**Hand-over after the customer visit: positioning axis**

The customer builds small dispensing and inspection machines and wants to buy the axis instead of making it. Other machine builders ask for the same, so it goes into our catalogue: a ball screw linear module, sold without a motor. Expect 1,500 a year. It is a middle-priced product: cost counts, but a sloppy axis comes back.

**What it must do**
- 120 mm working stroke, lying flat, with 10 kg on the carriage.
- 450 N of thrust at the payload face, from the user's 50 W servo (0.16 N m rated, 0.48 N m peak, 3,000 rpm), and at least 80 mm/s.
- Return to a position within 0.01 mm.
- At most 300 mm long, 55 mm wide, 45 mm high and 1.4 kg, without motor.
- Dry workshop with dust and fine chips, one shift a day, full thrust for a small part of each cycle.
- Regreasing without dismantling.
- Fixing points for an optional cover and limit switches.

**What it must fit**
- Bed: six M4 socket screws from above, 25 mm across, three pairs at 80 mm pitch. The bed can stop short of the motor flange.
- Payload plate: four M4 on 30 x 25 mm.
- Motor: the user's adapter flange, 42 mm square, with a 24 mm spigot and four M3 on a 33 mm circle at 45 degrees. The servo's shaft ends 15 mm inside our motor face.
- Coupling: clamp type, up to 22 mm across and 26 mm long, 5 mm bore on our side.

**Who makes it**

We have the usual shop of a motion-parts maker: sawing, turning, milling, flat, round and profile grinding, sheet metal, presses and assembly. Suppliers cover castings, forgings, extrusions, plastic and rubber mouldings, springs, heat treatment and coatings. Neither we nor they have a thread grinder.

**Design reasoning**

## What the servo and the stroke demand

The servo fixes the lead. At 90% efficiency, thrust is 2π x torque x 0.9 / lead.

| Lead | Thrust at 0.16 N m | Speed at 3,000 rpm | Result |
|---|---|---|---|
| 1 mm | 905 N | 50 mm/s | too slow |
| 2 mm | 452 N | 100 mm/s | chosen |
| 4 mm | 226 N | 200 mm/s | too weak |

At the servo's peak of 0.48 N m the thrust is 1,357 N. Screw, bearings and bracket must hold that in both directions. The payload adds only 98 N.

The payload face lies 10.5 mm above the screw, so 450 N there tips the carriage with 4.7 N m.

## Frame and guide in one channel

| Layout | At the brief's limits | Result |
|---|---|---|
| Two 8 mm round shafts held at their ends | 49 N on each over 190 mm sags 0.17 mm if simply supported | height changes along the stroke |
| Base plate, two size 9 profile guides | blocks of 20 mm leave 15 mm of 55; a nut needs 9.5 mm over its balls plus two 3 mm walls, 15.5 mm | nut doesn't fit between them |
| Steel channel with tracks in its walls, carriage inside | 50 mm wide, carriage top at 26 mm | chosen |

The channel is 18 mm high and 34.5 mm wide inside. Its 6 mm floor takes the M4 heads flush, on seats 2 mm thick. Behind each track's relief 5.3 mm of wall remains.

The length adds up as 5 mm bearing retainer, 74 mm carriage over its buffers, 120 mm stroke and 1 mm spare: a 200 mm rail. Bracket and tail plate add 60 and 10 mm.

## One row of balls in each wall

The straight part of the wall runs from 11 mm, above the corner radius, to 18 mm. Two rows with 3.2 mm mouths would take 6.4 of these 7 mm and leave almost no wall above, between and below them. One row of 3 mm balls in four-point contact carries loads up, down and sideways.

Each track has lands at 45 degrees, 0.67 mm wide, ground to the ball's curve. The tipping moment acts as a couple over about 31 mm, two thirds of the 46 mm body: 4.7 / 0.031 = about 150 N, shared by some 16 balls at each end.

Balls return through 3.3 mm bores in the body and turn in moulded end caps. A spring wire keeps them in when the carriage is off the rail.

## The carriage is also the nut

The nut thread is cut straight into the carriage, which saves a separate nut, its housing and their alignment. The screw is 8 mm across, with 1.2 mm balls on an 8.3 mm circle.

There are four circuits of one turn. In each, a plastic deflector lifts the balls over the screw's land. A crossover leaves about 75 degrees of its turn unloaded. With all four on one side, the thrust would push the nut sideways. So the inner two cross below the screw and the outer two above it. About 68 of the 88 balls carry load: 1,357 / (68 x sin 45°) = 28 N each at peak.

Without a thread grinder, the screw's groove is cut into bar that is already hardened, so no heat treatment moves the lead afterwards. The nut is threaded soft, hardened and lapped. Balls are graded to take up the play.

## Holding the screw at the motor end

A back-to-back angular contact pair in the bracket takes thrust both ways. A deep groove bearing slides in the tail plate, so the screw can grow as it warms.

| Link | Needed | Available |
|---|---|---|
| Servo, at 450 N | 0.159 N m | 0.16 N m |
| Bearing pair, at peak | 1.36 kN | 2 kN dynamic rating; the static one is to be confirmed |
| Screw's 4.9 mm neck, at peak | 72 MPa and 21 MPa of shear, plus clamping, still to be set | shaft steel, let down at its ends; yield above 300 MPa |
| Each retainer screw, M2.5 | 1,357 / 4 = 339 N | about 800 N preload at 0.4 N m |
| Each upper bracket screw, M3 | about 780 N | about 2 kN preload at 1.2 N m |

The last line follows from geometry. The thrust acts at 15.5 mm height, but the upper screws sit at 12.5 mm and the lower at 4 mm. The bracket pries about its bottom edge: 1,357 x 15 = 2 x F x (12 + 3.5²/12).

The 24 mm pilot bore runs on as a trough, which gives a 22 mm coupling at least 1 mm all round. The coupling's screw on our journal is reached from above through a 34 x 33 mm window.

## Keeping chips out and grease in

A nitrile wiper closes each end, and its lip presses 0.1 mm on walls and lands. It clears the floor by 0.2 mm and the screw by 0.05 mm. Moulded strips cover the gap over the rail walls at 0.15 mm, without touching. A nipple on the tail cap is reached through a 7 mm hole in the tail plate. Ducts lead from it to both ball turns at that end and to the nut.

## Pieces at 1,500 a year

The volume pays for small plastic and rubber moulds, not for dies for the metal pieces.

| Piece | Material | Process and what it asks |
|---|---|---|
| Rail | 100Cr6 | sawn from flat bar, milled, tracks induction-hardened, ground with end faces, blackened |
| Motor bracket, tail plate | 6061-T6 | milled and painted; bearing seat and joint face cut in one set-up |
| Screw shaft | hardened shaft steel | ends turned, groove cut hard and lapped |
| Carriage body | 16MnCr5 | milled, threaded, case-hardened, ground, nut lapped |
| End caps, turn guides, top seals, deflectors | acetal | injection-moulded; draft and even walls |
| End seals | NBR | moulded onto their plates |
| Seal plates, keeper plate | DC01 | laser-cut |
| Retaining wires | spring steel | bent |
| Bearing retainer | 11SMnPb30 | milled, blackened |
| Collars, locknut | C45 | turned; collars ground parallel |

Bracket and tail plate weigh about 0.17 kg. In steel they would add 0.32 kg and take the module past 1.4 kg.

Bought in: balls, bearings, circlip, nipple, plug, screws and dowels. The module carries no cables. Tapped holes in the rail's sides take a switch rail, and M3 holes in both housings take a cover.

## Assembly and service

1. Fit the deflectors. Fill the nut circuits from a loading arbor, and wind in the screw, which pushes the arbor out.
2. Fit top seals, caps, wires and end seals. Feed the guide balls in under the wires.
3. Slide the carriage into the rail and push the first collar onto the screw. Fit the bracket with its bearings, then the second collar and the locknut.
4. Fit tail bearing, circlip and tail plate.
5. Run the carriage up to each housing, so that the nut centres it, then tighten its screws. The dowels have 0.2 mm of play for this.

For greasing, the carriage runs to the tail end. All six bed bolts can be reached by moving the carriage aside.

## Check against the brief

| Target | Verdict |
|---|---|
| Stroke 120 mm | met; 121 mm between buffers |
| 450 N at rated torque | to be tested; 452 N needs the full 90% efficiency, with drag included. Work out the drag first: if it takes more than the 2 N spare, the lead must shrink, and 80 mm/s allows 1.6 mm |
| 80 mm/s | met, 100 mm/s |
| 10 kg, flat | met; centred, and with 450 N tipping it, about 31 N on an end ball's contact, against 65 N at 4,200 MPa even on a flat |
| Within 0.01 mm | to be tested; a screw 5 K warmer than the rail shifts the stroke's far end by 0.01 mm, so its warming must be worked out |
| 300 x 55 x 45 mm | met, 270 x 50 x 37 mm |
| 1.4 kg | met, about 1.2 kg |
| Bed, payload, flange and coupling | met, with the bed ending short of the flange; hole patterns as asked, and the coupling grips (26 - 7) / 2 = 9.5 mm of each shaft |
| Dust and fine chips | to be tested; if they pass the lip's gaps, a cover must become standard |
| Regreasing | access met; spread to the motor-end turns to be tested |
| Cover and switches | met, 4 x M3 and 4 x M2.5 |
| Middle price | not costed; needs quotes and shop times before release |

Weak spots, the third one still open:
- The user's 42 mm flange reaches 21 - 15.5 = 5.5 mm below the rail's base. The bed must end under the bracket, or the rail needs a riser of 6 mm. Raising the screw would lift carriage and housings with it, and the thrust further above the bracket's screws.
- Buffers stand only 0.5 mm beyond each end of the stroke, so users should fit limit switches.
- I estimate the screw's dynamic rating at 1.6 kN, still to be tested. At constant full thrust that gives (1.6 / 0.45)³ = 45 million turns, or 90 km: 250 hours at 100 mm/s. Continuous pressing doesn't suit it. For short thrust phases, the customer must tell us their share of the shift and the years wanted.
- The screw runs back under load. Upright use would need a motor with a brake.

design.py (build123d, millimetres) builds the pieces and their assembly, and ends with product, the parts list, where each made piece names the folder of its shop programs. Its other words: bodies: what moves as one, the first standing still; joins: how the copies of a body hold; joints: a tree, each at 0 in the pose drawn; flexible: thin and springy; stops: copies that meet at the end of a range; couples: gears, screws, belts and cables; order: each copy with the way it comes from, and how far; show: about six seconds of the product at work; stands: false if it is held, hung or bolted down; mounted: what a wall, door or bench holds; part_of: the larger machine; carries: the load of its use; yearly: how many are made in a year; spec: the ratings, loads, sizes and flows of such a product; lead: screwed in along its way; tools: tool points with their payload. Part 1 of 2:

FILE: design.py
"""Ball screw linear module: 50 mm steel U-rail, 8 x 2 screw, 120 mm stroke, sold without a motor.

x runs along the rail from its motor end, z up from the rail's base. The carriage's pieces keep that z.
"""
import math
from functools import cache

from build123d import *


# Threads and screws (ISO 261, ISO 4762, ISO 7045)
PITCH = {2: 0.4, 2.5: 0.45, 3: 0.5, 4: 0.7}
CLEARANCE = {2: 2.2, 2.5: 2.7, 3: 3.4, 4: 4.5}
SOCKET_HEAD = {2: (3.8, 1.5), 2.5: (4.5, 2), 3: (5.5, 2.5)}  # across the head, across the key
DRILL_POINT = 140
LEAD_IN = 0.3
EDGE = 0.4
FLOOR_R = 0.5  # in the corners of recesses in hardened pieces
MOULD_PLAY = 0.1  # round each moulded piece that sits in another

# Rail
RAIL_L, RAIL_W, RAIL_H = 200, 50, 18
BAND_H, BAND_STEP = 6.5, 0.3  # datum band along each side
WALL_Y = RAIL_W / 2 - BAND_STEP
SLOPE_W, SLOPE_ANGLE = 4.5, 30
SLOPE_H = SLOPE_W * math.tan(math.radians(SLOPE_ANGLE))
CHANNEL_W, CHANNEL_R, FLOOR_T = 34.5, 5, 6
BASE_RELIEF_W, BASE_RELIEF_H = 14, 0.3
MOUNT_PITCH, MOUNT_SPAN, MOUNT_STATIONS = 80, 25, 3  # for ISO 4762 M4 bolts
MOUNT_BORE_D, MOUNT_SEAT_Z = 8, 2  # the bolt heads lie flush with the floor
MOUNT_HOLES = [(RAIL_L / 2 + (k - (MOUNT_STATIONS - 1) / 2) * MOUNT_PITCH, side * MOUNT_SPAN / 2) for k in range(MOUNT_STATIONS) for side in (1, -1)]
SENSOR_X, SENSOR_Z, SENSOR_M, SENSOR_DEPTH = (20, 180), 12, 2.5, 3  # for an optional sensor rail
END_Y, END_Z, END_M, END_DEPTH = 22, (4, 12.5), 3, 7
END_HOLES = [(side * END_Y, z) for side in (1, -1) for z in END_Z]
DOWEL_D, DOWEL_L, DOWEL_Y, DOWEL_Z = 3, 10, 17, 4  # m6 in H7
DOWEL_HOLES = [(DOWEL_Y, DOWEL_Z), (-DOWEL_Y, DOWEL_Z)]
DOWEL_HOLE_L, DOWEL_SEAT_D = 5.4, 3.2  # the dowels guide each housing on, and leave it room to be centred by the nut

# Guide: one row of balls in each wall, in four-point contact
GUIDE_BALL_D, ROW_BALLS, TURN_BALLS = 3, 16, 2
TRACK_Y, TRACK_Z = 16.9, 13.5
TRACK_PLAY = 0.002  # taken up by the grade of ball, here and in the nut
TRACK_D = GUIDE_BALL_D + 2 * TRACK_PLAY
MOUTH_W, MOUTH_DEPTH, RELIEF_W, RELIEF_DEPTH = 3.2, 0.8, 1.6, 1.65  # reliefs on both sides of the lands, from the ball's centre
TURN_R, WAY_D = 3.1, 3.3  # the turns and the return bore
TURN_Y, RETURN_Y = TRACK_Y - TURN_R, TRACK_Y - 2 * TURN_R
TRACKS, RETURNS = [(TRACK_Y, TRACK_Z), (-TRACK_Y, TRACK_Z)], [(RETURN_Y, TRACK_Z), (-RETURN_Y, TRACK_Z)]
WIRE_D, WIRE_Y, WIRE_BEND_R, WIRE_END_Y, WIRE_HOOK_L = 0.6, 18.9, 1.2, 15.2, 2.8
RELIEF_Y = 19.4  # the rail's relief is deeper, for the wire and the caps' tongues

# Ball screw
AXIS_Z, SCREW_D, LEAD = 15.5, 8, 2
NUT_BALL_D, BALL_CIRCLE_D = 1.2, 8.3
GROOVE_R, CONTACT_ANGLE, GROOVE_PLAY = 0.66, 45, 0.002  # a gothic arch in screw and nut
FLANK_ANGLE = 30  # the screw's arch runs out into straight flanks, which the balls climb at each crossover
THREAD_X = 10  # where the groove begins
ENTRY_D, ENTRY_L = 7, 0.9  # a cone from below the groove's root leads the screw into nut and wipers
JOURNAL_D = 6  # h5: the bearings push on, and are clamped or clipped
DRIVE_D, DRIVE_L = 5, 12  # h7, for a clamp coupling
LOCK_PITCH, LOCK_THREAD_L = 0.75, 9  # M6 x 0.75
LOCK_RELIEF_D, LOCK_RELIEF_W = 4.9, 1.5
CLIP_GROOVE_D, CLIP_GROOVE_W, CLIP_T = 5.7, 0.8, 0.7  # DIN 471 6 x 0.7
CLIP_LUG, CLIP_BACK, CLIP_LUG_W, CLIP_GAP, CLIP_HOLE_D = 2.7, 1.3, 2.4, 1.5, 1.2
TAIL_JOURNAL_L = 7.5
CENTRE_D = 2  # centre holes

# Bearings and what clamps them
FIXED_OD, FIXED_W, FIXED_RING_D, FIXED_SEAT_L = 17, 6, 10, 13  # angular contact 706A, 30 degrees
FLOAT_OD, FLOAT_W, FLOAT_RING_D, FLOAT_RECESS = 13, 5, 8.2, 1  # deep groove 686
RING_GAP = 0.25
COLLAR_OD, COLLAR_BORE, COLLAR_L = 8.8, 6.02, 5
LIP_D, LIP_RECESS_D, LIP_RECESS_L = 9.4, 14, 0.4  # bracket and retainer bear on the outer rings only, and close in round the collars
RETAINER_W, RETAINER_H, RETAINER_T, RETAINER_R = 28, 18, 5, 3
SPIGOT_D, RETAINER_GAP = FIXED_OD - 0.1, 0.6  # the flange stands clear, so the spigot clamps rings of any width in their tolerance
RETAINER_M, RETAINER_SCREW_L, RETAINER_DEPTH = 2.5, 8, 6.5  # tightened crosswise to 0.4 N m: their whole pull bears on the bracket's shoulder
RETAINER_HOLES = [(y, z) for y in (-10, 10) for z in (-5, 5)]  # from the axis
RETAINER_SINK_D, RETAINER_SINK_L = 5, 2.7
LOCKNUT_AF, LOCKNUT_D, LOCKNUT_L = 12, 14, 6
SET_M, SET_L, SET_KEY, SET_TIP_D, SET_TIP_OUT, SET_TIP_IN = 3, 4, 1.5, 1.4, 0.7, 0.8

# Stations along the screw
FIXED_X = -FIXED_SEAT_L
SHOULDER_X = FIXED_X + 2 * FIXED_W + COLLAR_L
LOCKNUT_X = FIXED_X - COLLAR_L  # its clamping face
LOCK_END_X = LOCKNUT_X + 1  # the thread runs on under the collar
DRIVE_X = LOCK_END_X - LOCK_THREAD_L
FLOAT_X = RAIL_L + FLOAT_RECESS
SHAFT_X = (DRIVE_X - DRIVE_L, FLOAT_X + TAIL_JOURNAL_L)
SHAFT_GROOVES = [  # from, width, across: thread relief, an undercut at each shoulder, circlip groove
    (LOCK_END_X, LOCK_RELIEF_W, LOCK_RELIEF_D),
    (SHOULDER_X - CLIP_GROOVE_W, CLIP_GROOVE_W, CLIP_GROOVE_D),
    (FLOAT_X, CLIP_GROOVE_W, CLIP_GROOVE_D),
    (FLOAT_X + FLOAT_W, CLIP_GROOVE_W, CLIP_GROOVE_D),
]

# Motor bracket and tail plate
HOUSING_W, HOUSING_Z, COVER_Z = 49.6, 0.5, 35
BRACKET_L, BRACKET_TOP, STEP_L = 60, 37, 10
MOTOR_PLATE_T, BEARING_WALL_T, SEAT_WALL_T = 11.5, 14.5, 11.5
WINDOW_X, WINDOW_W, WINDOW_R = (MOTOR_PLATE_T - BRACKET_L, -BEARING_WALL_T), 33, 2
SIDE_TOP, SIDE_END_X, NOTCH_TOP, SIDE_R = 25.5, -19, 19.5, 2
SIDE_WINDOW = [(WINDOW_X[0], 0), (-SEAT_WALL_T, 0), (-SEAT_WALL_T, NOTCH_TOP), (SIDE_END_X, NOTCH_TOP), (SIDE_END_X, SIDE_TOP), (WINDOW_X[0], SIDE_TOP)]
WEB_W, WEB_TOP = 28, 5.5
FLUTE_R, FLUTE_DEPTH, FLUTE_L = 2, 0.3, 2  # run-outs beside the screw seats
PILOT_D, MOTOR_PCD, MOTOR_M, MOTOR_DEPTH = 24, 33, 3, 6  # face for the motor's adapter flange, not for the motor itself: 24 H8, 4 x M3 on 33
KEY_HOLE_D = 3.5  # a hexagon key reaches the bracket screws through these
COVER_X, COVER_SPAN, COVER_M, COVER_DEPTH = (-4.5, 205.5), 25, 3, 6  # for an optional cover
BRACKET_SCREW_L, TAIL_SCREW_L = 16, 10
TAIL_T, TAIL_SEAT_T, TAIL_SINK_D, TAIL_GAP_W = 10, 4, 6, 4
FLOAT_SEAT_D, FLOAT_SEAT_L, FLOAT_LIP_D = 13.01, 7.5, 10  # the outer ring slides as the screw warms
GUN_HOLE_D = 7  # a grease gun reaches the nipple through it

# Carriage
CARRIAGE_X = 109
BODY_L, BODY_W, BODY_Z, BODY_TOP, BODY_CHAMFER = 46, 33, 7, 26, 3
PAD_W, PAD_H, CROSS_W, CROSS_H = 8, 0.3, 15, 1
LOAD_PITCH, LOAD_SPAN, LOAD_M, LOAD_DEPTH = 30, 25, 4, 6  # payload face: 4 x M4 on 30 x 25
FLAG_M, FLAG_DEPTH = 3, 4
NUT_BORE_D, NUT_L, NUT_RELIEF_D = 8.5, 20, 10
# four circuits of one turn: the inner two cross over below the screw and the outer two above it, so that side forces and tilt cancel
INNER_X, OUTER_X, CIRCUIT_BALLS = LEAD, 3.5 * LEAD, 22
CIRCUITS = [(OUTER_X, 180), (INNER_X, 0), (-INNER_X, 0), (-OUTER_X, 180)]  # place, and the crossover's angle from straight down
POCKET_W, POCKET_L, POCKET_R, POCKET_TOP = 8, 10, 2, 12.2  # from below, for the deflector of the inner circuits
END_POCKET_W, END_POCKET_H, END_POCKET_X, END_POCKET_Z = 7, 5, 4.5, AXIS_Z + 5  # from each end face, for an end deflector
GATE_FLAT_DEPTH = 0.2  # a flat along one side of an end deflector makes room for its gate mark
GATE_FLAT_Y = 4.6  # a flat on one end of the deflector makes room for its gate mark
CROSSOVER_R, CROSSOVER_LIFT = 0.7, 0.55
CROSSOVER_FLARE = 8  # the walls stand as steep as the mould allows, so that they push a ball up the screw's flank and don't wedge it
CROSSOVER_ANGLE = math.degrees(math.acos((AXIS_Z - POCKET_TOP) / (BALL_CIRCLE_D / 2)))
KEEPER_W, KEEPER_R, KEEPER_T, KEEPER_Z = 19, 3, 0.8, 9.2
KEEPER_HOLES, KEEPER_SCREW_L, KEEPER_DEPTH = [(3, 7), (-3, -7)], 4, 3.8

# End caps and seals
CAP_T, CAP_INSET, CAP_TOP, DRAFT = 5.8, 0.1, 25.3, 0.6
CAP_M, CAP_SCREW_L, CAP_DEPTH = 2, 10, 4.3
CAP_HOLES = [(14, 18), (-14, 18)]
CAP_BORE_D = 9
HOLD_AT, HOLD_SCREW_L, HOLD_SEAT_T = (-9, 21.5), 6, 3  # a sunk screw holds each cap before its seal goes on
PEG_L, PEG_HOLE_D, PEG_HOLE_L, PEGS = 1.5, 2, 2, [(7.5, 9.5), (-7.5, 9.5)]
SCOOP_R, SCOOP_X, NOSE_W, NOSE_Y = 1.35, 1.4, 1.3, 18.55  # the tongue: its nose runs in the rail's relief and takes the balls up at 17 degrees
SPOOL_R, SPOOL_H, SPOOL_GRIP = 2, 4.4, 0.08  # a turn guide sits this tight between its end faces
WIRE_BED_L = 2.4
PORT_Y, PORT_Z, PORT_M, PORT_L = 9, 21.5, 4, 5  # the thread bears only the grease; a gun pushes on the shoulder
# the grease runs from the port to a fork over the screw, and from there by three ducts of one section and like length to both turns and the nut
DUCT_W, DUCT_DEPTH, FEED_Z, FORK_R, BRANCH_Z = 1.2, 0.6, 23.9, 6.5, 17.3
CORE_DEPTH = 3.6  # pockets that keep the cap's walls even
CORE_W, CORE_SLOTS = 2.2, [(0, 22.6, 11, 0), (7, 13.3, 10, 90), (-7, 13.3, 10, 90), (11, 9.5, 3.4, 0), (-11, 9.5, 3.4, 0), (10.4, 17.3, 2.4, 0), (-10.4, 17.3, 2.4, 0)]  # y, z, length, angle
PLATE_T, PLATE_BORE_D, WIPER_T = 0.5, 10, 0.8
WIPE_T, WIPE_BEVEL, WIPE = 0.25, 55, 0.1  # the lip is a wedge that ends in a flat; it is drawn free, this far into walls and lands
FLOOR_GAP, SCREW_GAP = 0.2, 0.05  # it clears the floor with its bolt holes and the tracks' reliefs, and the turning screw
TONGUE_DEPTH, TONGUE_ANGLE = 0.35, 75  # a crescent of the lip stands in the screw's groove
NOTCH_W, HEAD_ROOM_D = 6.6, 4.3
BUFFER_Y, BUFFER_Z, BUFFER_D, BUFFER_L, BUFFER_TAPER, BUFFER_R = 10, 14.5, 5.5, 6.9, 2, 0.8
NIPPLE_AF, NIPPLE_L, NIPPLE_BORE_D, NIPPLE_CUP_D = 5, 6.5, 1.2, 3.5
PLUG_HEAD_D, PLUG_HEAD_L = 5.8, 1.2
CAP_X = BODY_L / 2 + CAP_T  # outer face of a cap
SEAL_X = CAP_X + PLATE_T + WIPER_T
WIRE_X = CAP_X - (WIRE_D + MOULD_PLAY) / 2
STRIP_GAP, STRIP_LEG_Y, STRIP_LIP_Y, STRIP_LIP_Z, STRIP_TOP, STRIP_BEVEL = 0.15, 17.5, 21.5, 19.7, 21.8, 0.8
HOOK_T, HOOK_Y, HOOK_L = 1.5, 13.1, 3.5

# From buffer to buffer; the working stroke lies in the middle of it
TRAVEL = (RETAINER_T + SEAL_X + BUFFER_L - CARRIAGE_X, RAIL_L - SEAL_X - BUFFER_L - CARRIAGE_X)
STROKE = 120
TURN_PER_MM = -360 / LEAD  # right-hand thread

UP = (Align.CENTER, Align.CENTER, Align.MIN)
DOWN = (Align.CENTER, Align.CENTER, Align.MAX)


def across(x, way=1):
    """The plane across the rail at x that looks along way. Its x and y are the product's y (times way) and z."""
    return Plane((x, 0, 0), x_dir=(0, way, 0), z_dir=(way, 0, 0))


def on_axis(x, way=1):
    """The plane across the screw at x that looks along way, with its x pointing down."""
    return Plane((x, 0, AXIS_Z), x_dir=(0, 0, -1), z_dir=(way, 0, 0))


def drill_depth(m, depth):
    return depth + 1.5 * PITCH[m] + 0.05


def blind_hole(d, depth, mouth=0.0, opened=None):
    """Cutter for a drilled hole below z = 0, with the drill's point and a chamfered mouth. opened: diameter and depth of its tapped or reamed part."""
    top = opened[0] / 2 if opened else d / 2
    upper = [(top + mouth, 0), (top, -mouth)] if mouth else [(top, 0)]
    step = [(top, -opened[1]), (d / 2, -opened[1])] if opened else []
    point = d / 2 / math.tan(math.radians(DRILL_POINT / 2))
    with BuildPart() as hole:
        with BuildSketch(Plane.XZ):
            Polygon((0, 0), *upper, *step, (d / 2, -depth), (0, -depth - point), align=None)
        revolve(axis=Axis.Z)
    return hole.part


def tapped_hole(m, depth, mouth=0.0):
    return blind_hole(m - PITCH[m], drill_depth(m, depth), mouth, (m, depth))


def dowel_seat():
    return blind_hole(DOWEL_SEAT_D, DOWEL_HOLE_L, LEAD_IN)


def lead_in(d, size=LEAD_IN):
    """Cutter for the chamfer at the mouth of a bore below z = 0."""
    with BuildPart() as cone:
        Cone(d / 2 - size, d / 2 + size, 2 * size, align=DOWN)
    return cone.part


def arch_centre(ball_d, radius, play):
    """How far the centre of a gothic arch's arc lies from the ball's: in depth, and sideways."""
    shift = radius - ball_d / 2 - play
    return shift * math.cos(math.radians(CONTACT_ANGLE)), shift * math.sin(math.radians(CONTACT_ANGLE))


def gothic_arches(ball_d, radius, play):
    """Two grooves face to face, of two arcs each: the ball touches all four at the contact angle."""
    deep, aside = arch_centre(ball_d, radius, play)
    with BuildSketch() as arches:
        with Locations((deep, aside)):
            Circle(radius)
        for centre in ((-deep, aside), (-deep, -aside), (deep, -aside)):
            with Locations(centre):
                Circle(radius, mode=Mode.INTERSECT)
    return arches.sketch


def screw_groove():
    """The screw's groove about the ball's centre, with its root toward -x: the arch, and a straight flank on each side of it."""
    deep, aside = arch_centre(NUT_BALL_D, GROOVE_R, GROOVE_PLAY)
    flank = math.radians(FLANK_ANGLE)
    root = (deep - math.sqrt(GROOVE_R**2 - aside**2), 0)
    x, y = deep - GROOVE_R * math.sin(flank), GROOVE_R * math.cos(flank) - aside
    mouth = y - x * math.tan(flank)
    with BuildSketch() as groove:
        with BuildLine():
            RadiusArc(root, (x, y), GROOVE_R)
            Polyline((x, y), (0, mouth), (0, -mouth), (x, -y))
            RadiusArc((x, -y), root, GROOVE_R)
        make_face()
    return groove.sketch


def track_section(d=TRACK_D):
    """Both rows' tracks in rail and carriage: of the round, only the four lands between the reliefs are left."""
    with BuildSketch() as tracks:
        with Locations(*TRACKS):
            Circle(d / 2)
            Rectangle(2 * MOUTH_DEPTH, MOUTH_W)
            Rectangle(2 * RELIEF_DEPTH, RELIEF_W)
    return tracks.sketch


@cache
def groove_turn(screw=False):
    """Cutter for one right-hand turn of the ball groove in the nut or the screw, about z."""
    path = Helix(LEAD, LEAD, BALL_CIRCLE_D / 2, mode=Mode.PRIVATE)
    with BuildPart() as turn:
        with BuildSketch(Plane.XZ):
            with Locations((BALL_CIRCLE_D / 2, 0)):
                add(screw_groove() if screw else gothic_arches(NUT_BALL_D, GROOVE_R, GROOVE_PLAY))
        sweep(path=path, is_frenet=True)
    return turn.part


def circuit_point(angle):
    """A ball's centre in a nut circuit, at an angle from straight down. Within the crossover it climbs the land and drops back one lead."""
    angle = (angle + 180) % 360 - 180
    t = min(max((angle + CROSSOVER_ANGLE) / (2 * CROSSOVER_ANGLE), 0), 1)
    r = BALL_CIRCLE_D / 2 + CROSSOVER_LIFT * math.sin(math.pi * t)
    x = LEAD * (angle / 360 + math.cos(math.pi * t) / 2)
    return Vector(x, r * math.sin(math.radians(angle)), AXIS_Z - r * math.cos(math.radians(angle)))


def circuit_place(x, angle):
    """Moves a circuit along the screw, and turns it about it."""
    return Pos(x, 0, AXIS_Z) * Rot(angle, 0, 0) * Pos(0, 0, -AXIS_Z)


def make_rail():
    with BuildPart() as rail:
        with BuildSketch(across(0)) as section:
            Polygon((0, BASE_RELIEF_H), (BASE_RELIEF_W / 2, BASE_RELIEF_H), (BASE_RELIEF_W / 2, 0), (RAIL_W / 2 - EDGE, 0), (RAIL_W / 2, EDGE),
                    (RAIL_W / 2, BAND_H), (WALL_Y, BAND_H), (WALL_Y, RAIL_H - SLOPE_H), (WALL_Y - SLOPE_W, RAIL_H),
                    (CHANNEL_W / 2 + LEAD_IN, RAIL_H), (CHANNEL_W / 2, RAIL_H - LEAD_IN), (CHANNEL_W / 2, FLOOR_T), (0, FLOOR_T), align=None)
            fillet(section.vertices().sort_by_distance((CHANNEL_W / 2, FLOOR_T, 0))[0], CHANNEL_R)
            mirror(about=Plane.YZ)
            add(track_section(), mode=Mode.SUBTRACT)
            with Locations((0, TRACK_Z)):
                Rectangle(2 * RELIEF_Y, RELIEF_W, mode=Mode.SUBTRACT)
        extrude(amount=RAIL_L)
        with Locations(*[(x, y, MOUNT_SEAT_Z) for x, y in MOUNT_HOLES]):
            Cylinder(MOUNT_BORE_D / 2, TRACK_Z - MOUNT_SEAT_Z, align=UP, mode=Mode.SUBTRACT)
            fillet(rail.edges(Select.LAST).group_by(Axis.Z)[0], FLOOR_R)
            Cylinder(CLEARANCE[4] / 2, MOUNT_SEAT_Z, align=DOWN, mode=Mode.SUBTRACT)
        with Locations(*[Plane((x, side * WALL_Y, SENSOR_Z), z_dir=(0, side, 0)) for x in SENSOR_X for side in (1, -1)]):
            add(tapped_hole(SENSOR_M, SENSOR_DEPTH), mode=Mode.SUBTRACT)
        with Locations(across(0, -1), across(RAIL_L)):
            with Locations(*END_HOLES):
                add(tapped_hole(END_M, END_DEPTH), mode=Mode.SUBTRACT)
            with Locations(*DOWEL_HOLES):
                add(blind_hole(DOWEL_D, DOWEL_HOLE_L, LEAD_IN), mode=Mode.SUBTRACT)
            with Locations(*TRACKS):
                add(lead_in(GUIDE_BALL_D), mode=Mode.SUBTRACT)
    return rail.part


def flute():
    """Cutter for a round-ended run-out that comes from -x."""
    with BuildPart() as cutter:
        with BuildSketch():
            with Locations((-FLUTE_L, 0)):
                SlotCenterToCenter(2 * FLUTE_L, 2 * FLUTE_R)
            split(bisect_by=Plane.XZ)
        revolve(axis=Axis.X)
    return cutter.part


def make_motor_bracket():
    with BuildPart() as bracket:
        with Locations((0, 0, HOUSING_Z)):
            Box(BRACKET_L, HOUSING_W, BRACKET_TOP - HOUSING_Z, align=(Align.MAX, Align.CENTER, Align.MIN))
        with Locations((0, 0, COVER_Z)):
            Box(STEP_L, HOUSING_W, BRACKET_TOP - COVER_Z, align=(Align.MAX, Align.CENTER, Align.MIN), mode=Mode.SUBTRACT)
        chamfer(bracket.faces().filter_by(Axis.Y).edges().filter_by_position(Axis.Z, COVER_Z, BRACKET_TOP), EDGE)
        # coupling window, from the top down to the web
        with BuildSketch(Plane.XY.offset(WEB_TOP)):
            with Locations((sum(WINDOW_X) / 2, 0)):
                RectangleRounded(WINDOW_X[1] - WINDOW_X[0], WINDOW_W, WINDOW_R)
        extrude(amount=BRACKET_TOP, mode=Mode.SUBTRACT)
        chamfer(bracket.faces().sort_by(Axis.Z)[-1].inner_wires()[0].edges(), EDGE)
        # side windows with the notch for the screw heads, in as far as the web
        with BuildSketch(Plane.XZ.offset(WEB_W / 2)) as side:
            Polygon(*SIDE_WINDOW, align=None)
            fillet(side.vertices().filter_by_position(Axis.Y, NOTCH_TOP, SIDE_TOP), SIDE_R)
        near = extrude(amount=HOUSING_W, mode=Mode.SUBTRACT)
        mirror(near, Plane.XZ, mode=Mode.SUBTRACT)
        with Locations(*[(FLUTE_L - SEAT_WALL_T, math.copysign(HOUSING_W / 2 + FLUTE_R - FLUTE_DEPTH, y), z) for y, z in END_HOLES]):
            add(flute(), mode=Mode.SUBTRACT)
        # motor face; the pilot bore runs on along the web, so that a coupling of up to 22 turns free
        with Locations(on_axis(-BRACKET_L, -1)):
            Cylinder(PILOT_D / 2, BRACKET_L - BEARING_WALL_T, align=DOWN, mode=Mode.SUBTRACT)
            add(lead_in(PILOT_D), mode=Mode.SUBTRACT)
            with PolarLocations(MOTOR_PCD / 2, 4, 45):
                add(tapped_hole(MOTOR_M, MOTOR_DEPTH, LEAD_IN), mode=Mode.SUBTRACT)
        with Locations(across(-BRACKET_L, -1)):
            with Locations(*END_HOLES):
                Cylinder(KEY_HOLE_D / 2, MOTOR_PLATE_T, align=DOWN, mode=Mode.SUBTRACT)
        # rail face: bearing seat, retainer, screws and dowels
        with Locations(on_axis(0)):
            Cylinder(FIXED_OD / 2, FIXED_SEAT_L, align=DOWN, mode=Mode.SUBTRACT)
            Cylinder(LIP_RECESS_D / 2, FIXED_SEAT_L + LIP_RECESS_L, align=DOWN, mode=Mode.SUBTRACT)
            Cylinder(LIP_D / 2, BEARING_WALL_T, align=DOWN, mode=Mode.SUBTRACT)
            add(lead_in(FIXED_OD), mode=Mode.SUBTRACT)
        with Locations(across(0)):
            with Locations(*[(y, AXIS_Z + z) for y, z in RETAINER_HOLES]):
                add(tapped_hole(RETAINER_M, RETAINER_DEPTH), mode=Mode.SUBTRACT)
            with Locations(*END_HOLES):
                Cylinder(CLEARANCE[END_M] / 2, SEAT_WALL_T, align=DOWN, mode=Mode.SUBTRACT)
            with Locations(*DOWEL_HOLES):
                add(dowel_seat(), mode=Mode.SUBTRACT)
        with Locations(*[(COVER_X[0], way * COVER_SPAN / 2, COVER_Z) for way in (1, -1)]):
            add(tapped_hole(COVER_M, COVER_DEPTH, EDGE), mode=Mode.SUBTRACT)
    return bracket.part


def make_tail_plate():
    with BuildPart() as plate:
        with Locations((0, 0, HOUSING_Z)):
            Box(TAIL_T, HOUSING_W, COVER_Z - HOUSING_Z, align=(Align.MIN, Align.CENTER, Align.MIN))
        chamfer(plate.faces().filter_by(Axis.X).edges(), LEAD_IN)
        with Locations(on_axis(0, -1)):
            Cylinder(FLOAT_SEAT_D / 2, FLOAT_SEAT_L, align=DOWN, mode=Mode.SUBTRACT)
            Cylinder(FLOAT_LIP_D / 2, TAIL_T, align=DOWN, mode=Mode.SUBTRACT)
            add(lead_in(FLOAT_SEAT_D), mode=Mode.SUBTRACT)
        with BuildSketch(across(0)):
            with Locations((PORT_Y, PORT_Z)):
                Circle(GUN_HOLE_D / 2)
            with Locations(*END_HOLES):
                Circle(CLEARANCE[END_M] / 2)
        extrude(amount=TAIL_T, mode=Mode.SUBTRACT)
        # the counterbores break out through the sides, the lower ones through the corners
        with BuildSketch(across(TAIL_SEAT_T)):
            with Locations(*END_HOLES):
                Circle(TAIL_SINK_D / 2)
            with Locations(*[(math.copysign(HOUSING_W / 2, y), z) for y, z in END_HOLES]):
                Rectangle(TAIL_GAP_W, TAIL_GAP_W)
            with Locations(*[(way * (END_Y + TAIL_SINK_D / 2), END_Z[0]) for way in (1, -1)]):
                Rectangle(2 * TAIL_SINK_D, END_Z[0], align=(Align.CENTER, Align.MAX))
        extrude(amount=TAIL_T, mode=Mode.SUBTRACT)
        with Locations(across(0, -1)):
            with Locations(*DOWEL_HOLES):
                add(dowel_seat(), mode=Mode.SUBTRACT)
        with Locations(*[(COVER_X[1] - RAIL_L, way * COVER_SPAN / 2, COVER_Z) for way in (1, -1)]):
            add(tapped_hole(COVER_M, COVER_DEPTH, EDGE), mode=Mode.SUBTRACT)
    return plate.part


def make_screw_shaft():
    """Along z, which counts as the rail's x does."""
    drive, journal, land = DRIVE_D / 2, JOURNAL_D / 2, SCREW_D / 2
    start, end = SHAFT_X
    centre = CENTRE_D / 2 / math.tan(math.radians(30))
    with BuildPart() as shaft:
        with BuildSketch(Plane.XZ):
            Polygon((0, start + centre), (CENTRE_D / 2, start), (drive - LEAD_IN, start), (drive, start + LEAD_IN), (drive, DRIVE_X),
                    (journal, DRIVE_X + journal - drive), (journal, SHOULDER_X), (land, SHOULDER_X), (land, FLOAT_X - ENTRY_L), (ENTRY_D / 2, FLOAT_X),
                    (journal, FLOAT_X), (journal, end - LEAD_IN), (journal - LEAD_IN, end), (CENTRE_D / 2, end), (0, end - centre), align=None)
            for x, width, d in SHAFT_GROOVES:
                with Locations((d / 2, x)):
                    Rectangle(journal, width, align=Align.MIN, mode=Mode.SUBTRACT)
        revolve(axis=Axis.Z)
        # the groove runs out at the tail, so that the screw winds into the loaded nut
        with Locations(*[(0, 0, x) for x in range(THREAD_X, FLOAT_X + 1, LEAD)]):
            add(groove_turn(screw=True), mode=Mode.SUBTRACT)
    return shaft.part


def block_section(inset, top):
    """Outline of the carriage across the rail; its lower corners clear the channel's radii."""
    half, low = BODY_W / 2 - inset, BODY_Z + inset
    with BuildSketch() as outline:
        Polygon((-half, top), (-half, low + BODY_CHAMFER), (BODY_CHAMFER - half, low), (half - BODY_CHAMFER, low), (half, low + BODY_CHAMFER), (half, top), align=None)
    return outline.sketch


def end_pocket():
    """Cutter for an end deflector's pocket, from its floor on z = 0."""
    with BuildPart() as pocket:
        with BuildSketch():
            with Locations((0, END_POCKET_Z)):
                SlotOverall(END_POCKET_W, END_POCKET_H)
        extrude(amount=BODY_L / 2)
        fillet(pocket.edges().group_by(Axis.Z)[0], FLOOR_R)
    return pocket.part


def make_carriage_body():
    with BuildPart() as body:
        with BuildSketch(across(0)) as section:
            add(block_section(0, BODY_TOP))
            chamfer(section.vertices().group_by(Axis.Y)[-1], LEAD_IN)
            add(track_section(), mode=Mode.SUBTRACT)
            with Locations(*RETURNS):
                Circle(WAY_D / 2, mode=Mode.SUBTRACT)
            with Locations((0, AXIS_Z)):
                Circle(NUT_BORE_D / 2, mode=Mode.SUBTRACT)
        extrude(amount=BODY_L / 2, both=True)
        # four pads and the cross groove
        with Locations((0, 0, BODY_TOP)):
            Box(BODY_L, BODY_W - 2 * PAD_W, PAD_H, align=DOWN, mode=Mode.SUBTRACT)
            Box(CROSS_W, BODY_W, CROSS_H, align=DOWN, mode=Mode.SUBTRACT)
            with GridLocations(LOAD_PITCH, LOAD_SPAN, 2, 2):
                add(tapped_hole(LOAD_M, LOAD_DEPTH, 0.1), mode=Mode.SUBTRACT)
        with Locations((0, 0, BODY_TOP - CROSS_H)):
            with GridLocations(0, LOAD_SPAN, 1, 2):
                add(tapped_hole(FLAG_M, FLAG_DEPTH, EDGE), mode=Mode.SUBTRACT)
        # end faces
        with Locations(on_axis(BODY_L / 2), on_axis(-BODY_L / 2, -1)):
            Cylinder(NUT_RELIEF_D / 2, (BODY_L - NUT_L) / 2, align=DOWN, mode=Mode.SUBTRACT)
            add(lead_in(NUT_RELIEF_D), mode=Mode.SUBTRACT)
        with Locations(across(BODY_L / 2), across(-BODY_L / 2, -1)):
            with Locations(*CAP_HOLES, HOLD_AT):
                add(tapped_hole(CAP_M, CAP_DEPTH), mode=Mode.SUBTRACT)
            with Locations(*PEGS):
                add(blind_hole(PEG_HOLE_D, PEG_HOLE_L, LEAD_IN), mode=Mode.SUBTRACT)
            # the balls meet no step as they leave a turn
            with Locations(*TRACKS):
                add(lead_in(GUIDE_BALL_D), mode=Mode.SUBTRACT)
            with Locations(*RETURNS):
                add(lead_in(WAY_D), mode=Mode.SUBTRACT)
        with Locations(*[on_axis(x) for x in range(-(NUT_L + LEAD) // 2, NUT_L // 2, LEAD)]):
            add(groove_turn(), mode=Mode.SUBTRACT)
        # pockets for the end deflectors
        with Locations(across(END_POCKET_X), across(-END_POCKET_X, -1)):
            add(end_pocket(), mode=Mode.SUBTRACT)
        # the deflector's pocket under its keeper
        with BuildSketch(Plane.XY.offset(BODY_Z)):
            RectangleRounded(KEEPER_W + 2 * FLOOR_R, KEEPER_W + 2 * FLOOR_R, KEEPER_R + FLOOR_R)
        extrude(amount=KEEPER_Z - BODY_Z, mode=Mode.SUBTRACT)
        fillet(body.edges(Select.LAST).group_by(Axis.Z)[-1], FLOOR_R)
        with BuildSketch(Plane.XY.offset(KEEPER_Z)):
            RectangleRounded(POCKET_W, POCKET_L, POCKET_R)
        extrude(amount=POCKET_TOP - KEEPER_Z, mode=Mode.SUBTRACT)
        with Locations(*[Plane((x, y, KEEPER_Z), z_dir=(0, 0, -1)) for x, y in KEEPER_HOLES]):
            add(tapped_hole(CAP_M, KEEPER_DEPTH), mode=Mode.SUBTRACT)
    return body.part


def crossover():
    """Cutter for a deflector's S-shaped channel: a U, open toward the screw, lofted along the balls' way."""
    flare = math.radians(CROSSOVER_FLARE)
    y, z = CROSSOVER_R * math.cos(flare), CROSSOVER_R * math.sin(flare)
    rim = (y + NUT_BALL_D * math.sin(flare), NUT_BALL_D * math.cos(flare) - z)
    with BuildSketch() as channel:
        Circle(CROSSOVER_R)
        Polygon((-y, -z), (y, -z), rim, (-rim[0], rim[1]), align=None)
    sections = []
    for angle in range(-60, 61, 10):
        at, ahead = circuit_point(angle), circuit_point(angle + 5) - circuit_point(angle - 5)
        inward = Vector(0, -at.Y, AXIS_Z - at.Z)
        sections.append(Plane(at, x_dir=inward.cross(ahead), z_dir=ahead) * channel.face())
    with BuildPart() as cutter:
        loft(sections)
    return cutter.part


def make_deflector():
    """The crossovers of both inner circuits."""
    with BuildPart() as deflector:
        with BuildSketch(Plane.XY.offset(KEEPER_Z)):
            RectangleRounded(POCKET_W - MOULD_PLAY, POCKET_L - MOULD_PLAY, POCKET_R)
            with Locations((0, GATE_FLAT_Y)):
                Rectangle(POCKET_W, POCKET_W, align=(Align.CENTER, Align.MIN), mode=Mode.SUBTRACT)
        extrude(amount=POCKET_TOP - KEEPER_Z)
        with Locations(on_axis(0)):
            Cylinder(NUT_BORE_D / 2, POCKET_L, rotation=(0, 0, 180), mode=Mode.SUBTRACT)
        with Locations((INNER_X, 0, 0), (-INNER_X, 0, 0)):
            add(crossover(), mode=Mode.SUBTRACT)
    return deflector.part


def make_end_deflector():
    """The crossover of an outer circuit, on a stem that the end cap holds in. The pocket's narrow mouth keeps it off the screw."""
    length, half = BODY_L / 2 - END_POCKET_X - MOULD_PLAY / 2, (END_POCKET_W - MOULD_PLAY) / 2
    with BuildPart() as deflector:
        with BuildSketch(across(END_POCKET_X)):
            with Locations((0, END_POCKET_Z)):
                SlotOverall(2 * half, END_POCKET_H - MOULD_PLAY)
        extrude(amount=length)
        chamfer(deflector.edges().group_by(Axis.X)[0], LEAD_IN)
        with Locations(on_axis(0)):
            Cylinder(NUT_BORE_D / 2, BODY_L, align=UP, mode=Mode.SUBTRACT)
        with Locations(circuit_place(*CIRCUITS[0])):
            add(crossover(), mode=Mode.SUBTRACT)
        # the nut's grease duct, along the back and down the tip
        with Locations((END_POCKET_X, 0, END_POCKET_Z + END_POCKET_H / 2 - DUCT_DEPTH)):
            Box(length, DUCT_W, DUCT_DEPTH, align=(Align.MIN, Align.CENTER, Align.MIN), mode=Mode.SUBTRACT)
            Box(DUCT_DEPTH, DUCT_W, END_POCKET_H, align=(Align.MIN, Align.CENTER, Align.MAX), mode=Mode.SUBTRACT)
        with Locations((END_POCKET_X + length / 2, half, END_POCKET_Z)):
            Box(length, 2 * GATE_FLAT_DEPTH, END_POCKET_H, mode=Mode.SUBTRACT)
    return deflector.part


def make_keeper_plate():
    with BuildPart() as keeper:
        with BuildSketch():
            RectangleRounded(KEEPER_W, KEEPER_W, KEEPER_R)
            with Locations(*KEEPER_HOLES):
                Circle(CLEARANCE[CAP_M] / 2, mode=Mode.SUBTRACT)
        extrude(amount=KEEPER_T)
    return keeper.part


def turn_room():
    """Cutter for the outside of a ball turn, with the seat of its turn guide: half a disc with a round rim, toward +x."""
    with BuildPart() as room:
        with BuildSketch(Plane.YZ):
            SlotCenterToCenter(2 * TURN_R, WAY_D)
            Rectangle(2 * (SPOOL_R + MOULD_PLAY), SPOOL_H - SPOOL_GRIP)
            split(bisect_by=Plane.YZ, keep=Keep.BOTTOM)
        revolve(axis=Axis.Z, revolution_arc=180)
    return room.part


def hook_plan(play=0.0):
    """A top seal's hook seen from above, from the end face of the carriage body outward; with play, its pocket."""
    inner, outer, back, front = HOOK_Y - play, HOOK_Y + HOOK_T + play, MOULD_PLAY - play, MOULD_PLAY + HOOK_T + play
    with BuildSketch() as hook:
        Polygon((back, inner), (HOOK_L + play, inner), (HOOK_L + play, outer), (front, outer), (front, STRIP_LEG_Y), (back, STRIP_LEG_Y), align=None)
    return hook.sketch


def duct_plan():
    """The grease ducts in a cap's inner face: a branch from the fork to each turn, and the feed from the port."""
    with BuildSketch() as ducts:
        with Locations((0, AXIS_Z)):
            Circle(FORK_R + DUCT_W / 2)
            Circle(FORK_R - DUCT_W / 2, mode=Mode.SUBTRACT)
        with Locations((FORK_R - DUCT_W / 2, BRANCH_Z)):
            Rectangle(RETURN_Y - FORK_R + DUCT_W, DUCT_W, align=(Align.MIN, Align.CENTER))
        with Locations((0, BRANCH_Z - DUCT_W / 2)):
            Rectangle(BODY_W, BRANCH_Z, align=(Align.CENTER, Align.MAX), mode=Mode.SUBTRACT)
        with Locations((RETURN_Y, BRANCH_Z)):
            Rectangle(DUCT_W, BRANCH_Z - TRACK_Z, align=(Align.CENTER, Align.MAX))
        mirror(about=Plane.YZ)
        with BuildLine():
            FilletPolyline((PORT_Y, PORT_Z), (PORT_Y, FEED_Z), (0, FEED_Z), (0, AXIS_Z + FORK_R), radius=DUCT_W)
        trace(line_width=DUCT_W)
    return ducts.sketch


def cap_inner_hollows():
    """Cutter for what opens in an end cap's inner face: ball turns, hook pockets and grease ducts."""
    with BuildPart() as hollows:
        with BuildSketch(Plane.XY.offset(STRIP_TOP + MOULD_PLAY)):
            add(hook_plan(MOULD_PLAY))
        extrude(amount=HOOK_T + 2 * MOULD_PLAY, dir=(0, 0, -1))
        mirror(about=Plane.XZ)
        with Locations((0, TURN_Y, TRACK_Z), (0, -TURN_Y, TRACK_Z)):
            add(turn_room())
        with BuildSketch(across(0)):
            add(duct_plan())
        extrude(amount=DUCT_DEPTH)
    return hollows.part


def scoop_section():
    with BuildSketch() as scoops:
        with Locations(*TRACKS):
            Circle(SCOOP_R)
            Rectangle(2 * (NOSE_Y - TRACK_Y), NOSE_W)
    return scoops.sketch


def make_end_cap(port_d=PORT_M):
    """Its inner face lies on x = 0."""
    with BuildPart() as cap:
        with BuildSketch(across(0)):
            add(block_section(CAP_INSET, CAP_TOP))
        extrude(amount=CAP_T, taper=DRAFT)
        with BuildSketch(across(SCOOP_X)):
            add(scoop_section())
        extrude(amount=CAP_T - SCOOP_X, taper=DRAFT)
        with BuildSketch(across(0, -1)):
            with Locations(*PEGS):
                Circle((PEG_HOLE_D - MOULD_PLAY) / 2)
        extrude(amount=PEG_L)
        chamfer(cap.edges().group_by(Axis.X)[0], LEAD_IN)
        add(cap_inner_hollows(), mode=Mode.SUBTRACT)
        with BuildSketch(across(CAP_T)):
            with Locations((0, AXIS_Z)):
                Circle(CAP_BORE_D / 2)
        extrude(amount=-CAP_T, taper=DRAFT, mode=Mode.SUBTRACT)
        with BuildSketch(across(0)):
            with Locations(*CAP_HOLES, HOLD_AT):
                Circle(CLEARANCE[CAP_M] / 2)
            with Locations((PORT_Y, PORT_Z)):
                Circle(port_d / 2)
        extrude(amount=CAP_T, mode=Mode.SUBTRACT)
        with BuildSketch(across(CAP_T)):
            with Locations(HOLD_AT):
                Circle(HEAD_ROOM_D / 2)
        extrude(amount=HOLD_SEAT_T - CAP_T, taper=DRAFT, mode=Mode.SUBTRACT)
        with BuildSketch(across(CAP_T)):
            for y, z, length, angle in CORE_SLOTS:
                with Locations((y, z)):
                    SlotOverall(length, CORE_W, rotation=angle)
        extrude(amount=-CORE_DEPTH, taper=2 * DRAFT, mode=Mode.SUBTRACT)
        # beds for the hooked ends of the retaining wires
        with BuildSketch(Plane.XY.offset(TRACK_Z)):
            with Locations((CAP_T, WIRE_Y)):
                Rectangle(WIRE_BED_L, WIRE_Y - WIRE_END_Y - WIRE_BEND_R, align=Align.MAX)
            with Locations((CAP_T - WIRE_D - MOULD_PLAY, NOSE_Y)):
                RectangleRounded(2 * CAP_T, 2 * CAP_T, WIRE_BEND_R - WIRE_D / 2, align=Align.MAX, mode=Mode.SUBTRACT)
            mirror(about=Plane.XZ)
        extrude(amount=WIRE_D / 2 + MOULD_PLAY, both=True, mode=Mode.SUBTRACT)
        with BuildSketch(across(CAP_T)):
            with BuildLine():
                FilletPolyline((WIRE_END_Y, TRACK_Z - WIRE_HOOK_L - LEAD_IN), (WIRE_END_Y, TRACK_Z), (WIRE_Y, TRACK_Z), radius=WIRE_BEND_R)
            trace(line_width=WIRE_D + 2 * MOULD_PLAY)
            mirror(about=Plane.YZ)
        extrude(amount=-WIRE_D - MOULD_PLAY, mode=Mode.SUBTRACT)
    return cap.part


def make_turn_guide():
    """Half a spool toward +x: the inside of a ball turn."""
    with BuildPart() as guide:
        with BuildSketch(Plane.YZ):
            Rectangle(SPOOL_R, SPOOL_H, align=(Align.MAX, Align.CENTER))
            with Locations((-TURN_R, 0)):
                Circle(WAY_D / 2, mode=Mode.SUBTRACT)
        revolve(axis=Axis.Z, revolution_arc=180)
        chamfer(guide.faces().filter_by(Axis.Z).edges().filter_by(GeomType.CIRCLE), LEAD_IN)
    return guide.part


def port_notch():
    with BuildSketch() as notch:
        with Locations((PORT_Y, CAP_TOP)):
            SlotCenterToCenter(2 * (CAP_TOP - PORT_Z), NOTCH_W, rotation=90)
    return notch.sketch


def make_seal_plate():
    """Flat on z = 0; its x and y are the product's y and z."""
    with BuildPart() as plate:
        with BuildSketch():
            add(block_section(CAP_INSET, CAP_TOP))
            add(port_notch(), mode=Mode.SUBTRACT)
            with Locations((0, AXIS_Z)):
                Circle(PLATE_BORE_D / 2, mode=Mode.SUBTRACT)
            with Locations(*CAP_HOLES):
                Circle(CLEARANCE[CAP_M] / 2, mode=Mode.SUBTRACT)
        extrude(amount=PLATE_T)
    return plate.part


def screw_opening():
    """The screw's section where it passes the lip, with a gap all round. The seal moves with the nut, so the groove always passes it on the same side."""
    r, spread = SCREW_D / 2 + SCREW_GAP, math.radians(TONGUE_ANGLE)
    left, right = (-r * math.sin(spread), r * math.cos(spread)), (r * math.sin(spread), r * math.cos(spread))
    with BuildSketch() as opening:
        with BuildLine():
            ThreePointArc(left, (0, -r), right)
            ThreePointArc(right, (0, SCREW_D / 2 - TONGUE_DEPTH), left)
        make_face()
    return Pos(0, AXIS_Z) * Rot(0, 0, 360 * (SEAL_X - WIPE_T / 2) / LEAD) * opening.sketch


def make_end_seal():
    """The wiper and its two buffers, bonded to the seal plate, in the plate's coordinates."""
    face = PLATE_T + WIPER_T
    with BuildPart() as seal:
        # the lip: a narrow flat, and a bevel behind it
        with BuildSketch(Plane.XY.offset(face - WIPE_T), mode=Mode.PRIVATE) as lip:
            with Locations((0, RAIL_H)):
                Rectangle(CHANNEL_W + 2 * WIPE, RAIL_H - FLOOR_T - FLOOR_GAP, align=(Align.CENTER, Align.MAX))
            fillet(lip.vertices().group_by(Axis.Y)[0], CHANNEL_R)
            with Locations(*TRACKS):
                Circle(GUIDE_BALL_D / 2 + WIPE)
        extrude(lip.sketch, amount=WIPE_T)
        extrude(lip.sketch, amount=WIPER_T - WIPE_T, dir=(0, 0, -1), taper=WIPE_BEVEL)
        # the sheet on the plate, with a tab that stands clear in each track's relief
        with BuildSketch(Plane.XY.offset(PLATE_T)):
            add(block_section(CAP_INSET, CAP_TOP))
            with Locations((0, TRACK_Z)):
                Rectangle(2 * (RELIEF_Y - FLOOR_GAP), RELIEF_W - 2 * FLOOR_GAP)
        extrude(amount=WIPER_T)
        with BuildSketch(Plane.XY.offset(face - WIPE_T), mode=Mode.PRIVATE) as opening:
            add(screw_opening())
        extrude(opening.sketch, amount=WIPE_T, mode=Mode.SUBTRACT)
        extrude(opening.sketch, amount=WIPER_T - WIPE_T, dir=(0, 0, -1), taper=-WIPE_BEVEL, mode=Mode.SUBTRACT)
        # nipple and screw heads bear on cap and steel
        with BuildSketch():
            add(port_notch())
            with Locations(*CAP_HOLES):
                Circle(HEAD_ROOM_D / 2)
            with Locations(*[(y + math.copysign(HEAD_ROOM_D / 2, y), z) for y, z in CAP_HOLES]):
                Rectangle(HEAD_ROOM_D, HEAD_ROOM_D / 2, align=(Align.CENTER, Align.MIN))
        extrude(amount=face, mode=Mode.SUBTRACT)
        with BuildSketch(Plane.XY.offset(face)):
            with Locations((BUFFER_Y, BUFFER_Z), (-BUFFER_Y, BUFFER_Z)):
                Circle(BUFFER_D / 2)
        extrude(amount=BUFFER_L, taper=BUFFER_TAPER)
        fillet(seal.edges().group_by(Axis.Z)[-1], BUFFER_R)
    return seal.part


def strip_section():
    """A top seal across the rail: a leg against the carriage, and a lip that follows the wall's top at a narrow gap."""
    inner, low, knee = BODY_W / 2, RAIL_H + STRIP_GAP, WALL_Y - SLOPE_W
    lean = (STRIP_TOP - low) * math.tan(math.radians(DRAFT))
    droop = (STRIP_LIP_Y - knee) * math.tan(math.radians(SLOPE_ANGLE))
    with BuildSketch() as section:
        Polygon((inner + lean, low), (knee, low), (STRIP_LIP_Y, low - droop), (STRIP_LIP_Y, STRIP_LIP_Z - STRIP_BEVEL), (STRIP_LIP_Y - STRIP_BEVEL, STRIP_LIP_Z),
                (STRIP_LEG_Y, STRIP_LIP_Z), (STRIP_LEG_Y, STRIP_TOP), (inner, STRIP_TOP), align=None)
    return section.sketch

def make_top_seal():
    with BuildPart() as strip:
        with BuildSketch(across(0)):
            add(strip_section())
        extrude(amount=SEAL_X)
        with BuildSketch(Plane.XY.offset(STRIP_TOP)):
            with Locations((BODY_L / 2, 0)):
                add(hook_plan())
        extrude(amount=HOOK_T, dir=(0, 0, -1))
        mirror(about=Plane.YZ)
    return strip.part


def make_retaining_wire():
    """Keeps a row of balls in the carriage while it is out of the rail. Its ends spring over the caps and hook down into their beds."""
    end = [(WIRE_END_Y, -WIRE_HOOK_L), (WIRE_END_Y, 0), (WIRE_Y, 0)]
    with BuildPart() as wire:
        with BuildLine() as path:
            FilletPolyline(*[(-WIRE_X, y, z) for y, z in end], *[(WIRE_X, y, z) for y, z in end[::-1]], radius=WIRE_BEND_R)
        with BuildSketch(Plane((-WIRE_X, *end[0]))):
            Circle(WIRE_D / 2)
        sweep(path=path.wire())
    return wire.part


def make_bearing_retainer():
    """Along z, with the rail's x; its x and y are the product's y and z."""
    spigot = FIXED_X + 2 * FIXED_W
    with BuildPart() as retainer:
        with BuildSketch(Plane.XY.offset(RETAINER_GAP)):
            RectangleRounded(RETAINER_W, RETAINER_H, RETAINER_R)
        extrude(amount=RETAINER_T - RETAINER_GAP)
        with Locations((0, 0, spigot)):
            Cylinder(SPIGOT_D / 2, RETAINER_GAP - spigot, align=UP)
        chamfer(retainer.edges().group_by(Axis.Z)[0], LEAD_IN)
        with Locations((0, 0, spigot)):
            Cylinder(LIP_RECESS_D / 2, LIP_RECESS_L, align=UP, mode=Mode.SUBTRACT)
        with Locations((0, 0, RETAINER_T)):
            Hole(LIP_D / 2)
            add(lead_in(LIP_D), mode=Mode.SUBTRACT)
            with Locations(*RETAINER_HOLES):
                CounterBoreHole(CLEARANCE[RETAINER_M] / 2, RETAINER_SINK_D / 2, RETAINER_SINK_L)
    return retainer.part


def make_collar():
    with BuildPart() as collar:
        Cylinder(COLLAR_OD / 2, COLLAR_L, align=UP)
        Hole(COLLAR_BORE / 2)
        chamfer(collar.edges().filter_by(GeomType.CIRCLE).group_by(Edge.radius)[0], LEAD_IN)
    return collar.part


def make_locknut():
    """Its clamping face lies on z = 0; the set screw goes in at the corner between +x and +y."""
    with BuildPart() as nut:
        Cylinder(LOCKNUT_D / 2, LOCKNUT_L, align=UP)
        Hole(JOURNAL_D / 2)
        chamfer(nut.edges().filter_by(GeomType.CIRCLE).group_by(Edge.radius)[-1], LEAD_IN)
        Box(LOCKNUT_AF, LOCKNUT_AF, LOCKNUT_L, align=UP, mode=Mode.INTERSECT)
        with Locations(Plane((0, 0, LOCKNUT_L / 2), z_dir=(1, 1, 0))):
            Cylinder(SET_M / 2, LOCKNUT_D, align=UP, mode=Mode.SUBTRACT)
    return nut.part


# Bought parts


def make_ring(bore, outside, width):
    with BuildPart() as ring:
        Cylinder(outside / 2, width, align=UP)
        Hole(bore / 2)
        chamfer(ring.edges().filter_by(GeomType.CIRCLE), 0.2)
    return ring.part


def make_ball(d):
    with BuildPart() as ball:
        Sphere(d / 2)
    return ball.part


def make_socket_screw(m, length):
    head, key = SOCKET_HEAD[m]
    with BuildPart() as screw:
        Cylinder(head / 2, m, align=UP)
        Cylinder(m / 2, length, align=DOWN)
        chamfer(screw.edges().group_by(Axis.Z)[-1] + screw.edges().group_by(Axis.Z)[0], m / 10)
        with BuildSketch(Plane.XY.offset(m)):
            RegularPolygon(key / 2, 6, major_radius=False)
        extrude(amount=-0.55 * m, mode=Mode.SUBTRACT)
    return screw.part


def make_pan_screw(m, length):
    with BuildPart() as screw:
        Cylinder(m, 0.8 * m, align=UP)
        fillet(screw.edges().group_by(Axis.Z)[-1], 0.4 * m)
        Cylinder(m / 2, length, align=DOWN)
        with BuildSketch(Plane.XY.offset(0.8 * m)):
            Rectangle(m, m / 4)
            Rectangle(m / 4, m)
        extrude(amount=-m / 2, mode=Mode.SUBTRACT)
    return screw.part


def make_grease_plug():
    with BuildPart() as plug:
        Cylinder(PLUG_HEAD_D / 2, PLUG_HEAD_L, align=UP)
        Cylinder(PORT_M / 2, PORT_L, align=DOWN)
        chamfer(plug.edges().group_by(Axis.Z)[-1] + plug.edges().group_by(Axis.Z)[0], LEAD_IN)
        with BuildSketch(Plane.XY.offset(PLUG_HEAD_L)):
            RegularPolygon(PORT_M / 4, 6, major_radius=False)
        extrude(amount=-PORT_M / 2, mode=Mode.SUBTRACT)
    return plug.part


def make_set_screw():
    """Its brass tip ends on z = 0."""
    with BuildPart() as screw:
        with Locations((0, 0, SET_TIP_OUT)):
            Cylinder(SET_M / 2, SET_L - SET_TIP_OUT, align=UP)
        chamfer(screw.edges().filter_by(GeomType.CIRCLE), LEAD_IN)
        Cylinder(SET_TIP_D / 2, SET_TIP_OUT + SET_TIP_IN, align=UP, mode=Mode.SUBTRACT)
        with BuildSketch(Plane.XY.offset(SET_L)):
            RegularPolygon(SET_KEY / 2, 6, major_radius=False)
        extrude(amount=-0.4 * SET_M, mode=Mode.SUBTRACT)
    return screw.part


def make_set_screw_tip():
    with BuildPart() as tip:
        Cylinder(SET_TIP_D / 2, SET_TIP_OUT + SET_TIP_IN, align=UP)
    return tip.part


def make_dowel():
    with BuildPart() as dowel:
        Cylinder(DOWEL_D / 2, DOWEL_L, align=UP)
        chamfer(dowel.edges().filter_by(GeomType.CIRCLE), LEAD_IN)
    return dowel.part


def make_circlip():
    inner, lug = CLIP_GROOVE_D / 2, (CLIP_GAP + CLIP_LUG_W) / 2
    eye = math.sqrt((inner + CLIP_LUG - CLIP_HOLE_D) ** 2 - lug**2)
    with BuildPart() as clip:
        with BuildSketch():
            with Locations((0, 0.2 * CLIP_BACK)):
                Circle(inner + 0.8 * CLIP_BACK)
            with Locations((-lug, -0.6 * inner), (lug, -0.6 * inner)):
                Rectangle(CLIP_LUG_W, inner + CLIP_LUG, align=(Align.CENTER, Align.MAX))
            Circle(inner + CLIP_LUG, mode=Mode.INTERSECT)
            Circle(inner, mode=Mode.SUBTRACT)
            Rectangle(CLIP_GAP, inner + CLIP_LUG, align=(Align.CENTER, Align.MAX), mode=Mode.SUBTRACT)
            with Locations((-lug, -eye), (lug, -eye)):
                Circle(CLIP_HOLE_D / 2, mode=Mode.SUBTRACT)
        extrude(amount=CLIP_T)
    return clip.part


def make_grease_nipple():
    with BuildPart() as nipple:
        with BuildSketch():
            RegularPolygon(NIPPLE_AF / 2, 6, major_radius=False)
        extrude(amount=NIPPLE_L)
        chamfer(nipple.edges().group_by(Axis.Z)[-1], EDGE)
        Cylinder(PORT_M / 2, PORT_L, align=DOWN)
        with Locations((0, 0, NIPPLE_L)):
            CounterSinkHole(NIPPLE_BORE_D / 2, NIPPLE_CUP_D / 2, counter_sink_angle=120)
    return nipple.part


def nut_ball_places():
    """Centres of the nut's balls, circuit by circuit from the tail, evenly spread along each."""
    way = Edge.make_spline([circuit_point(angle) for angle in range(0, 360, 5)], periodic=True)
    return [(circuit_place(*circuit) * Pos(way.position_at(k / CIRCUIT_BALLS))).position for circuit in CIRCUITS for k in range(CIRCUIT_BALLS)]


def turn_point(end, side, angle):
    """A ball's centre in the turn at one end and side of the carriage, at an angle from the loaded row."""
    return Vector(end * (BODY_L / 2 + TURN_R * math.sin(math.radians(angle))), side * (TURN_Y + TURN_R * math.cos(math.radians(angle))), TRACK_Z)


def guide_ball_ways(side):
    """For each ball of one guide circuit, in the order of filling: the points from its place back to the middle of the loaded row, where it was fed in."""
    row = [BODY_L * (k / (ROW_BALLS - 1) - 0.5) for k in range(ROW_BALLS)]
    angles = [180 * k // (TURN_BALLS + 1) for k in range(TURN_BALLS, 0, -1)]

    def turn(end, angle):
        return [turn_point(end, side, a) for a in range(angle, -1, -30)]

    ways = [
        *[turn(-1, angle) for angle in angles],
        *[[Vector(x, side * RETURN_Y, TRACK_Z), *turn(1, 180)] for x in row[:-1]],
        *[turn(1, angle) for angle in (180, *angles)],
        *[[Vector(x, side * TRACK_Y, TRACK_Z)] for x in sorted(row, key=abs, reverse=True)],
    ]
    return [[*way, Vector(math.copysign(row[ROW_BALLS // 2], way[-1].X), side * TRACK_Y, TRACK_Z)] for way in ways]


if __name__ == "__main__":
    carriage = Pos(CARRIAGE_X, 0, 0)
    ends = [carriage, carriage * Rot(0, 0, 180)]  # tail end and motor end; also far side and near side
    locknut = Location(on_axis(LOCKNUT_X, -1)) * Rot(0, 0, 90)
    set_screw = locknut * Rot(0, 0, 45) * Location(Plane((JOURNAL_D / 2, 0, LOCKNUT_L / 2), z_dir=(1, 0, 0)))
    pair = [Location(on_axis(FIXED_X + k * FIXED_W)) for k in range(2)]
    end_cap, turn_guide, seal_plate, end_seal = make_end_cap(), make_turn_guide(), make_seal_plate(), make_end_seal()
    top_seal, wire, end_deflector, collar, dowel = make_top_seal(), make_retaining_wire(), make_end_deflector(), make_collar(), make_dowel()
    guide_ball, nut_ball = make_ball(GUIDE_BALL_D), make_ball(NUT_BALL_D)
    fixed_inner, fixed_outer = make_ring(JOURNAL_D, FIXED_RING_D, FIXED_W), make_ring(FIXED_RING_D + 2 * RING_GAP, FIXED_OD, FIXED_W)
    bracket_screw, tail_screw = make_socket_screw(END_M, BRACKET_SCREW_L), make_socket_screw(END_M, TAIL_SCREW_L)
    retainer_screw, cap_screw = make_socket_screw(RETAINER_M, RETAINER_SCREW_L), make_socket_screw(CAP_M, CAP_SCREW_L)
    keeper_screw, hold_screw = make_pan_screw(CAP_M, KEEPER_SCREW_L), make_socket_screw(CAP_M, HOLD_SCREW_L)
    assembly = Compound(children=[
        Location() * make_rail(),  # Rail-1
        Location() * make_motor_bracket(),  # Motor bracket-1
        Pos(RAIL_L, 0, 0) * make_tail_plate(),  # Tail plate-1
        *[Location(across(x - DOWEL_L / 2)) * Pos(y, z) * dowel for x in (0, RAIL_L) for y, z in DOWEL_HOLES],  # Dowel
        *[Location(across(-SEAT_WALL_T, -1)) * Pos(y, z) * bracket_screw for y, z in END_HOLES],  # Bracket screw
        *[Location(across(RAIL_L + TAIL_SEAT_T)) * Pos(y, z) * tail_screw for y, z in END_HOLES],  # Tail screw
        Location(across(0)) * Pos(0, AXIS_Z) * make_bearing_retainer(),  # Bearing retainer-1
        *[Location(across(RETAINER_T - RETAINER_SINK_L)) * Pos(y, AXIS_Z + z) * retainer_screw for y, z in RETAINER_HOLES],  # Retainer screw
        *[place * fixed_outer for place in pair],  # Fixed bearing outer ring
        *[place * fixed_inner for place in pair],  # Fixed bearing inner ring
        Location(on_axis(FLOAT_X)) * make_ring(FLOAT_RING_D + 2 * RING_GAP, FLOAT_OD, FLOAT_W),  # Tail bearing outer ring-1
        Location(on_axis(FLOAT_X)) * make_ring(JOURNAL_D, FLOAT_RING_D, FLOAT_W),  # Tail bearing inner ring-1
        Location(on_axis(FLOAT_X + FLOAT_W)) * make_circlip(),  # Circlip-1
        Location(on_axis(0)) * make_screw_shaft(),  # Screw shaft-1
        *[Location(on_axis(x)) * collar for x in (SHOULDER_X - COLLAR_L, LOCKNUT_X)],  # Collar
        locknut * make_locknut(),  # Locknut-1
        set_screw * make_set_screw(),  # Set screw-1
        set_screw * make_set_screw_tip(),  # Set screw tip-1
        carriage * make_carriage_body(),  # Carriage body-1
        carriage * make_deflector(),  # Deflector-1
        *[end * end_deflector for end in ends],  # End deflector
        carriage * Pos(0, 0, KEEPER_Z - KEEPER_T) * make_keeper_plate(),  # Keeper plate-1
        *[carriage * Pos(x, y, KEEPER_Z - KEEPER_T) * Rot(180, 0, 0) * keeper_screw for x, y in KEEPER_HOLES],  # Keeper screw
        *[carriage * Pos(at) * nut_ball for at in nut_ball_places()],  # Nut ball
        *[carriage * Pos(way[0]) * guide_ball for side in (1, -1) for way in guide_ball_ways(side)],  # Guide ball
        *[end * Pos(BODY_L / 2, 0, 0) * end_cap for end in ends],  # End cap
        *[end * Pos(BODY_L / 2, side * TURN_Y, TRACK_Z) * turn_guide for end in ends for side in (1, -1)],  # Turn guide
        *[end * Location(across(BODY_L / 2 + HOLD_SEAT_T)) * Pos(*HOLD_AT) * hold_screw for end in ends],  # Inner cap screw
        *[side * top_seal for side in ends],  # Top seal
        *[side * Pos(0, 0, TRACK_Z) * wire for side in ends],  # Retaining wire
        *[end * Location(across(CAP_X)) * seal_plate for end in ends],  # Seal plate
        *[end * Location(across(CAP_X)) * end_seal for end in ends],  # End seal
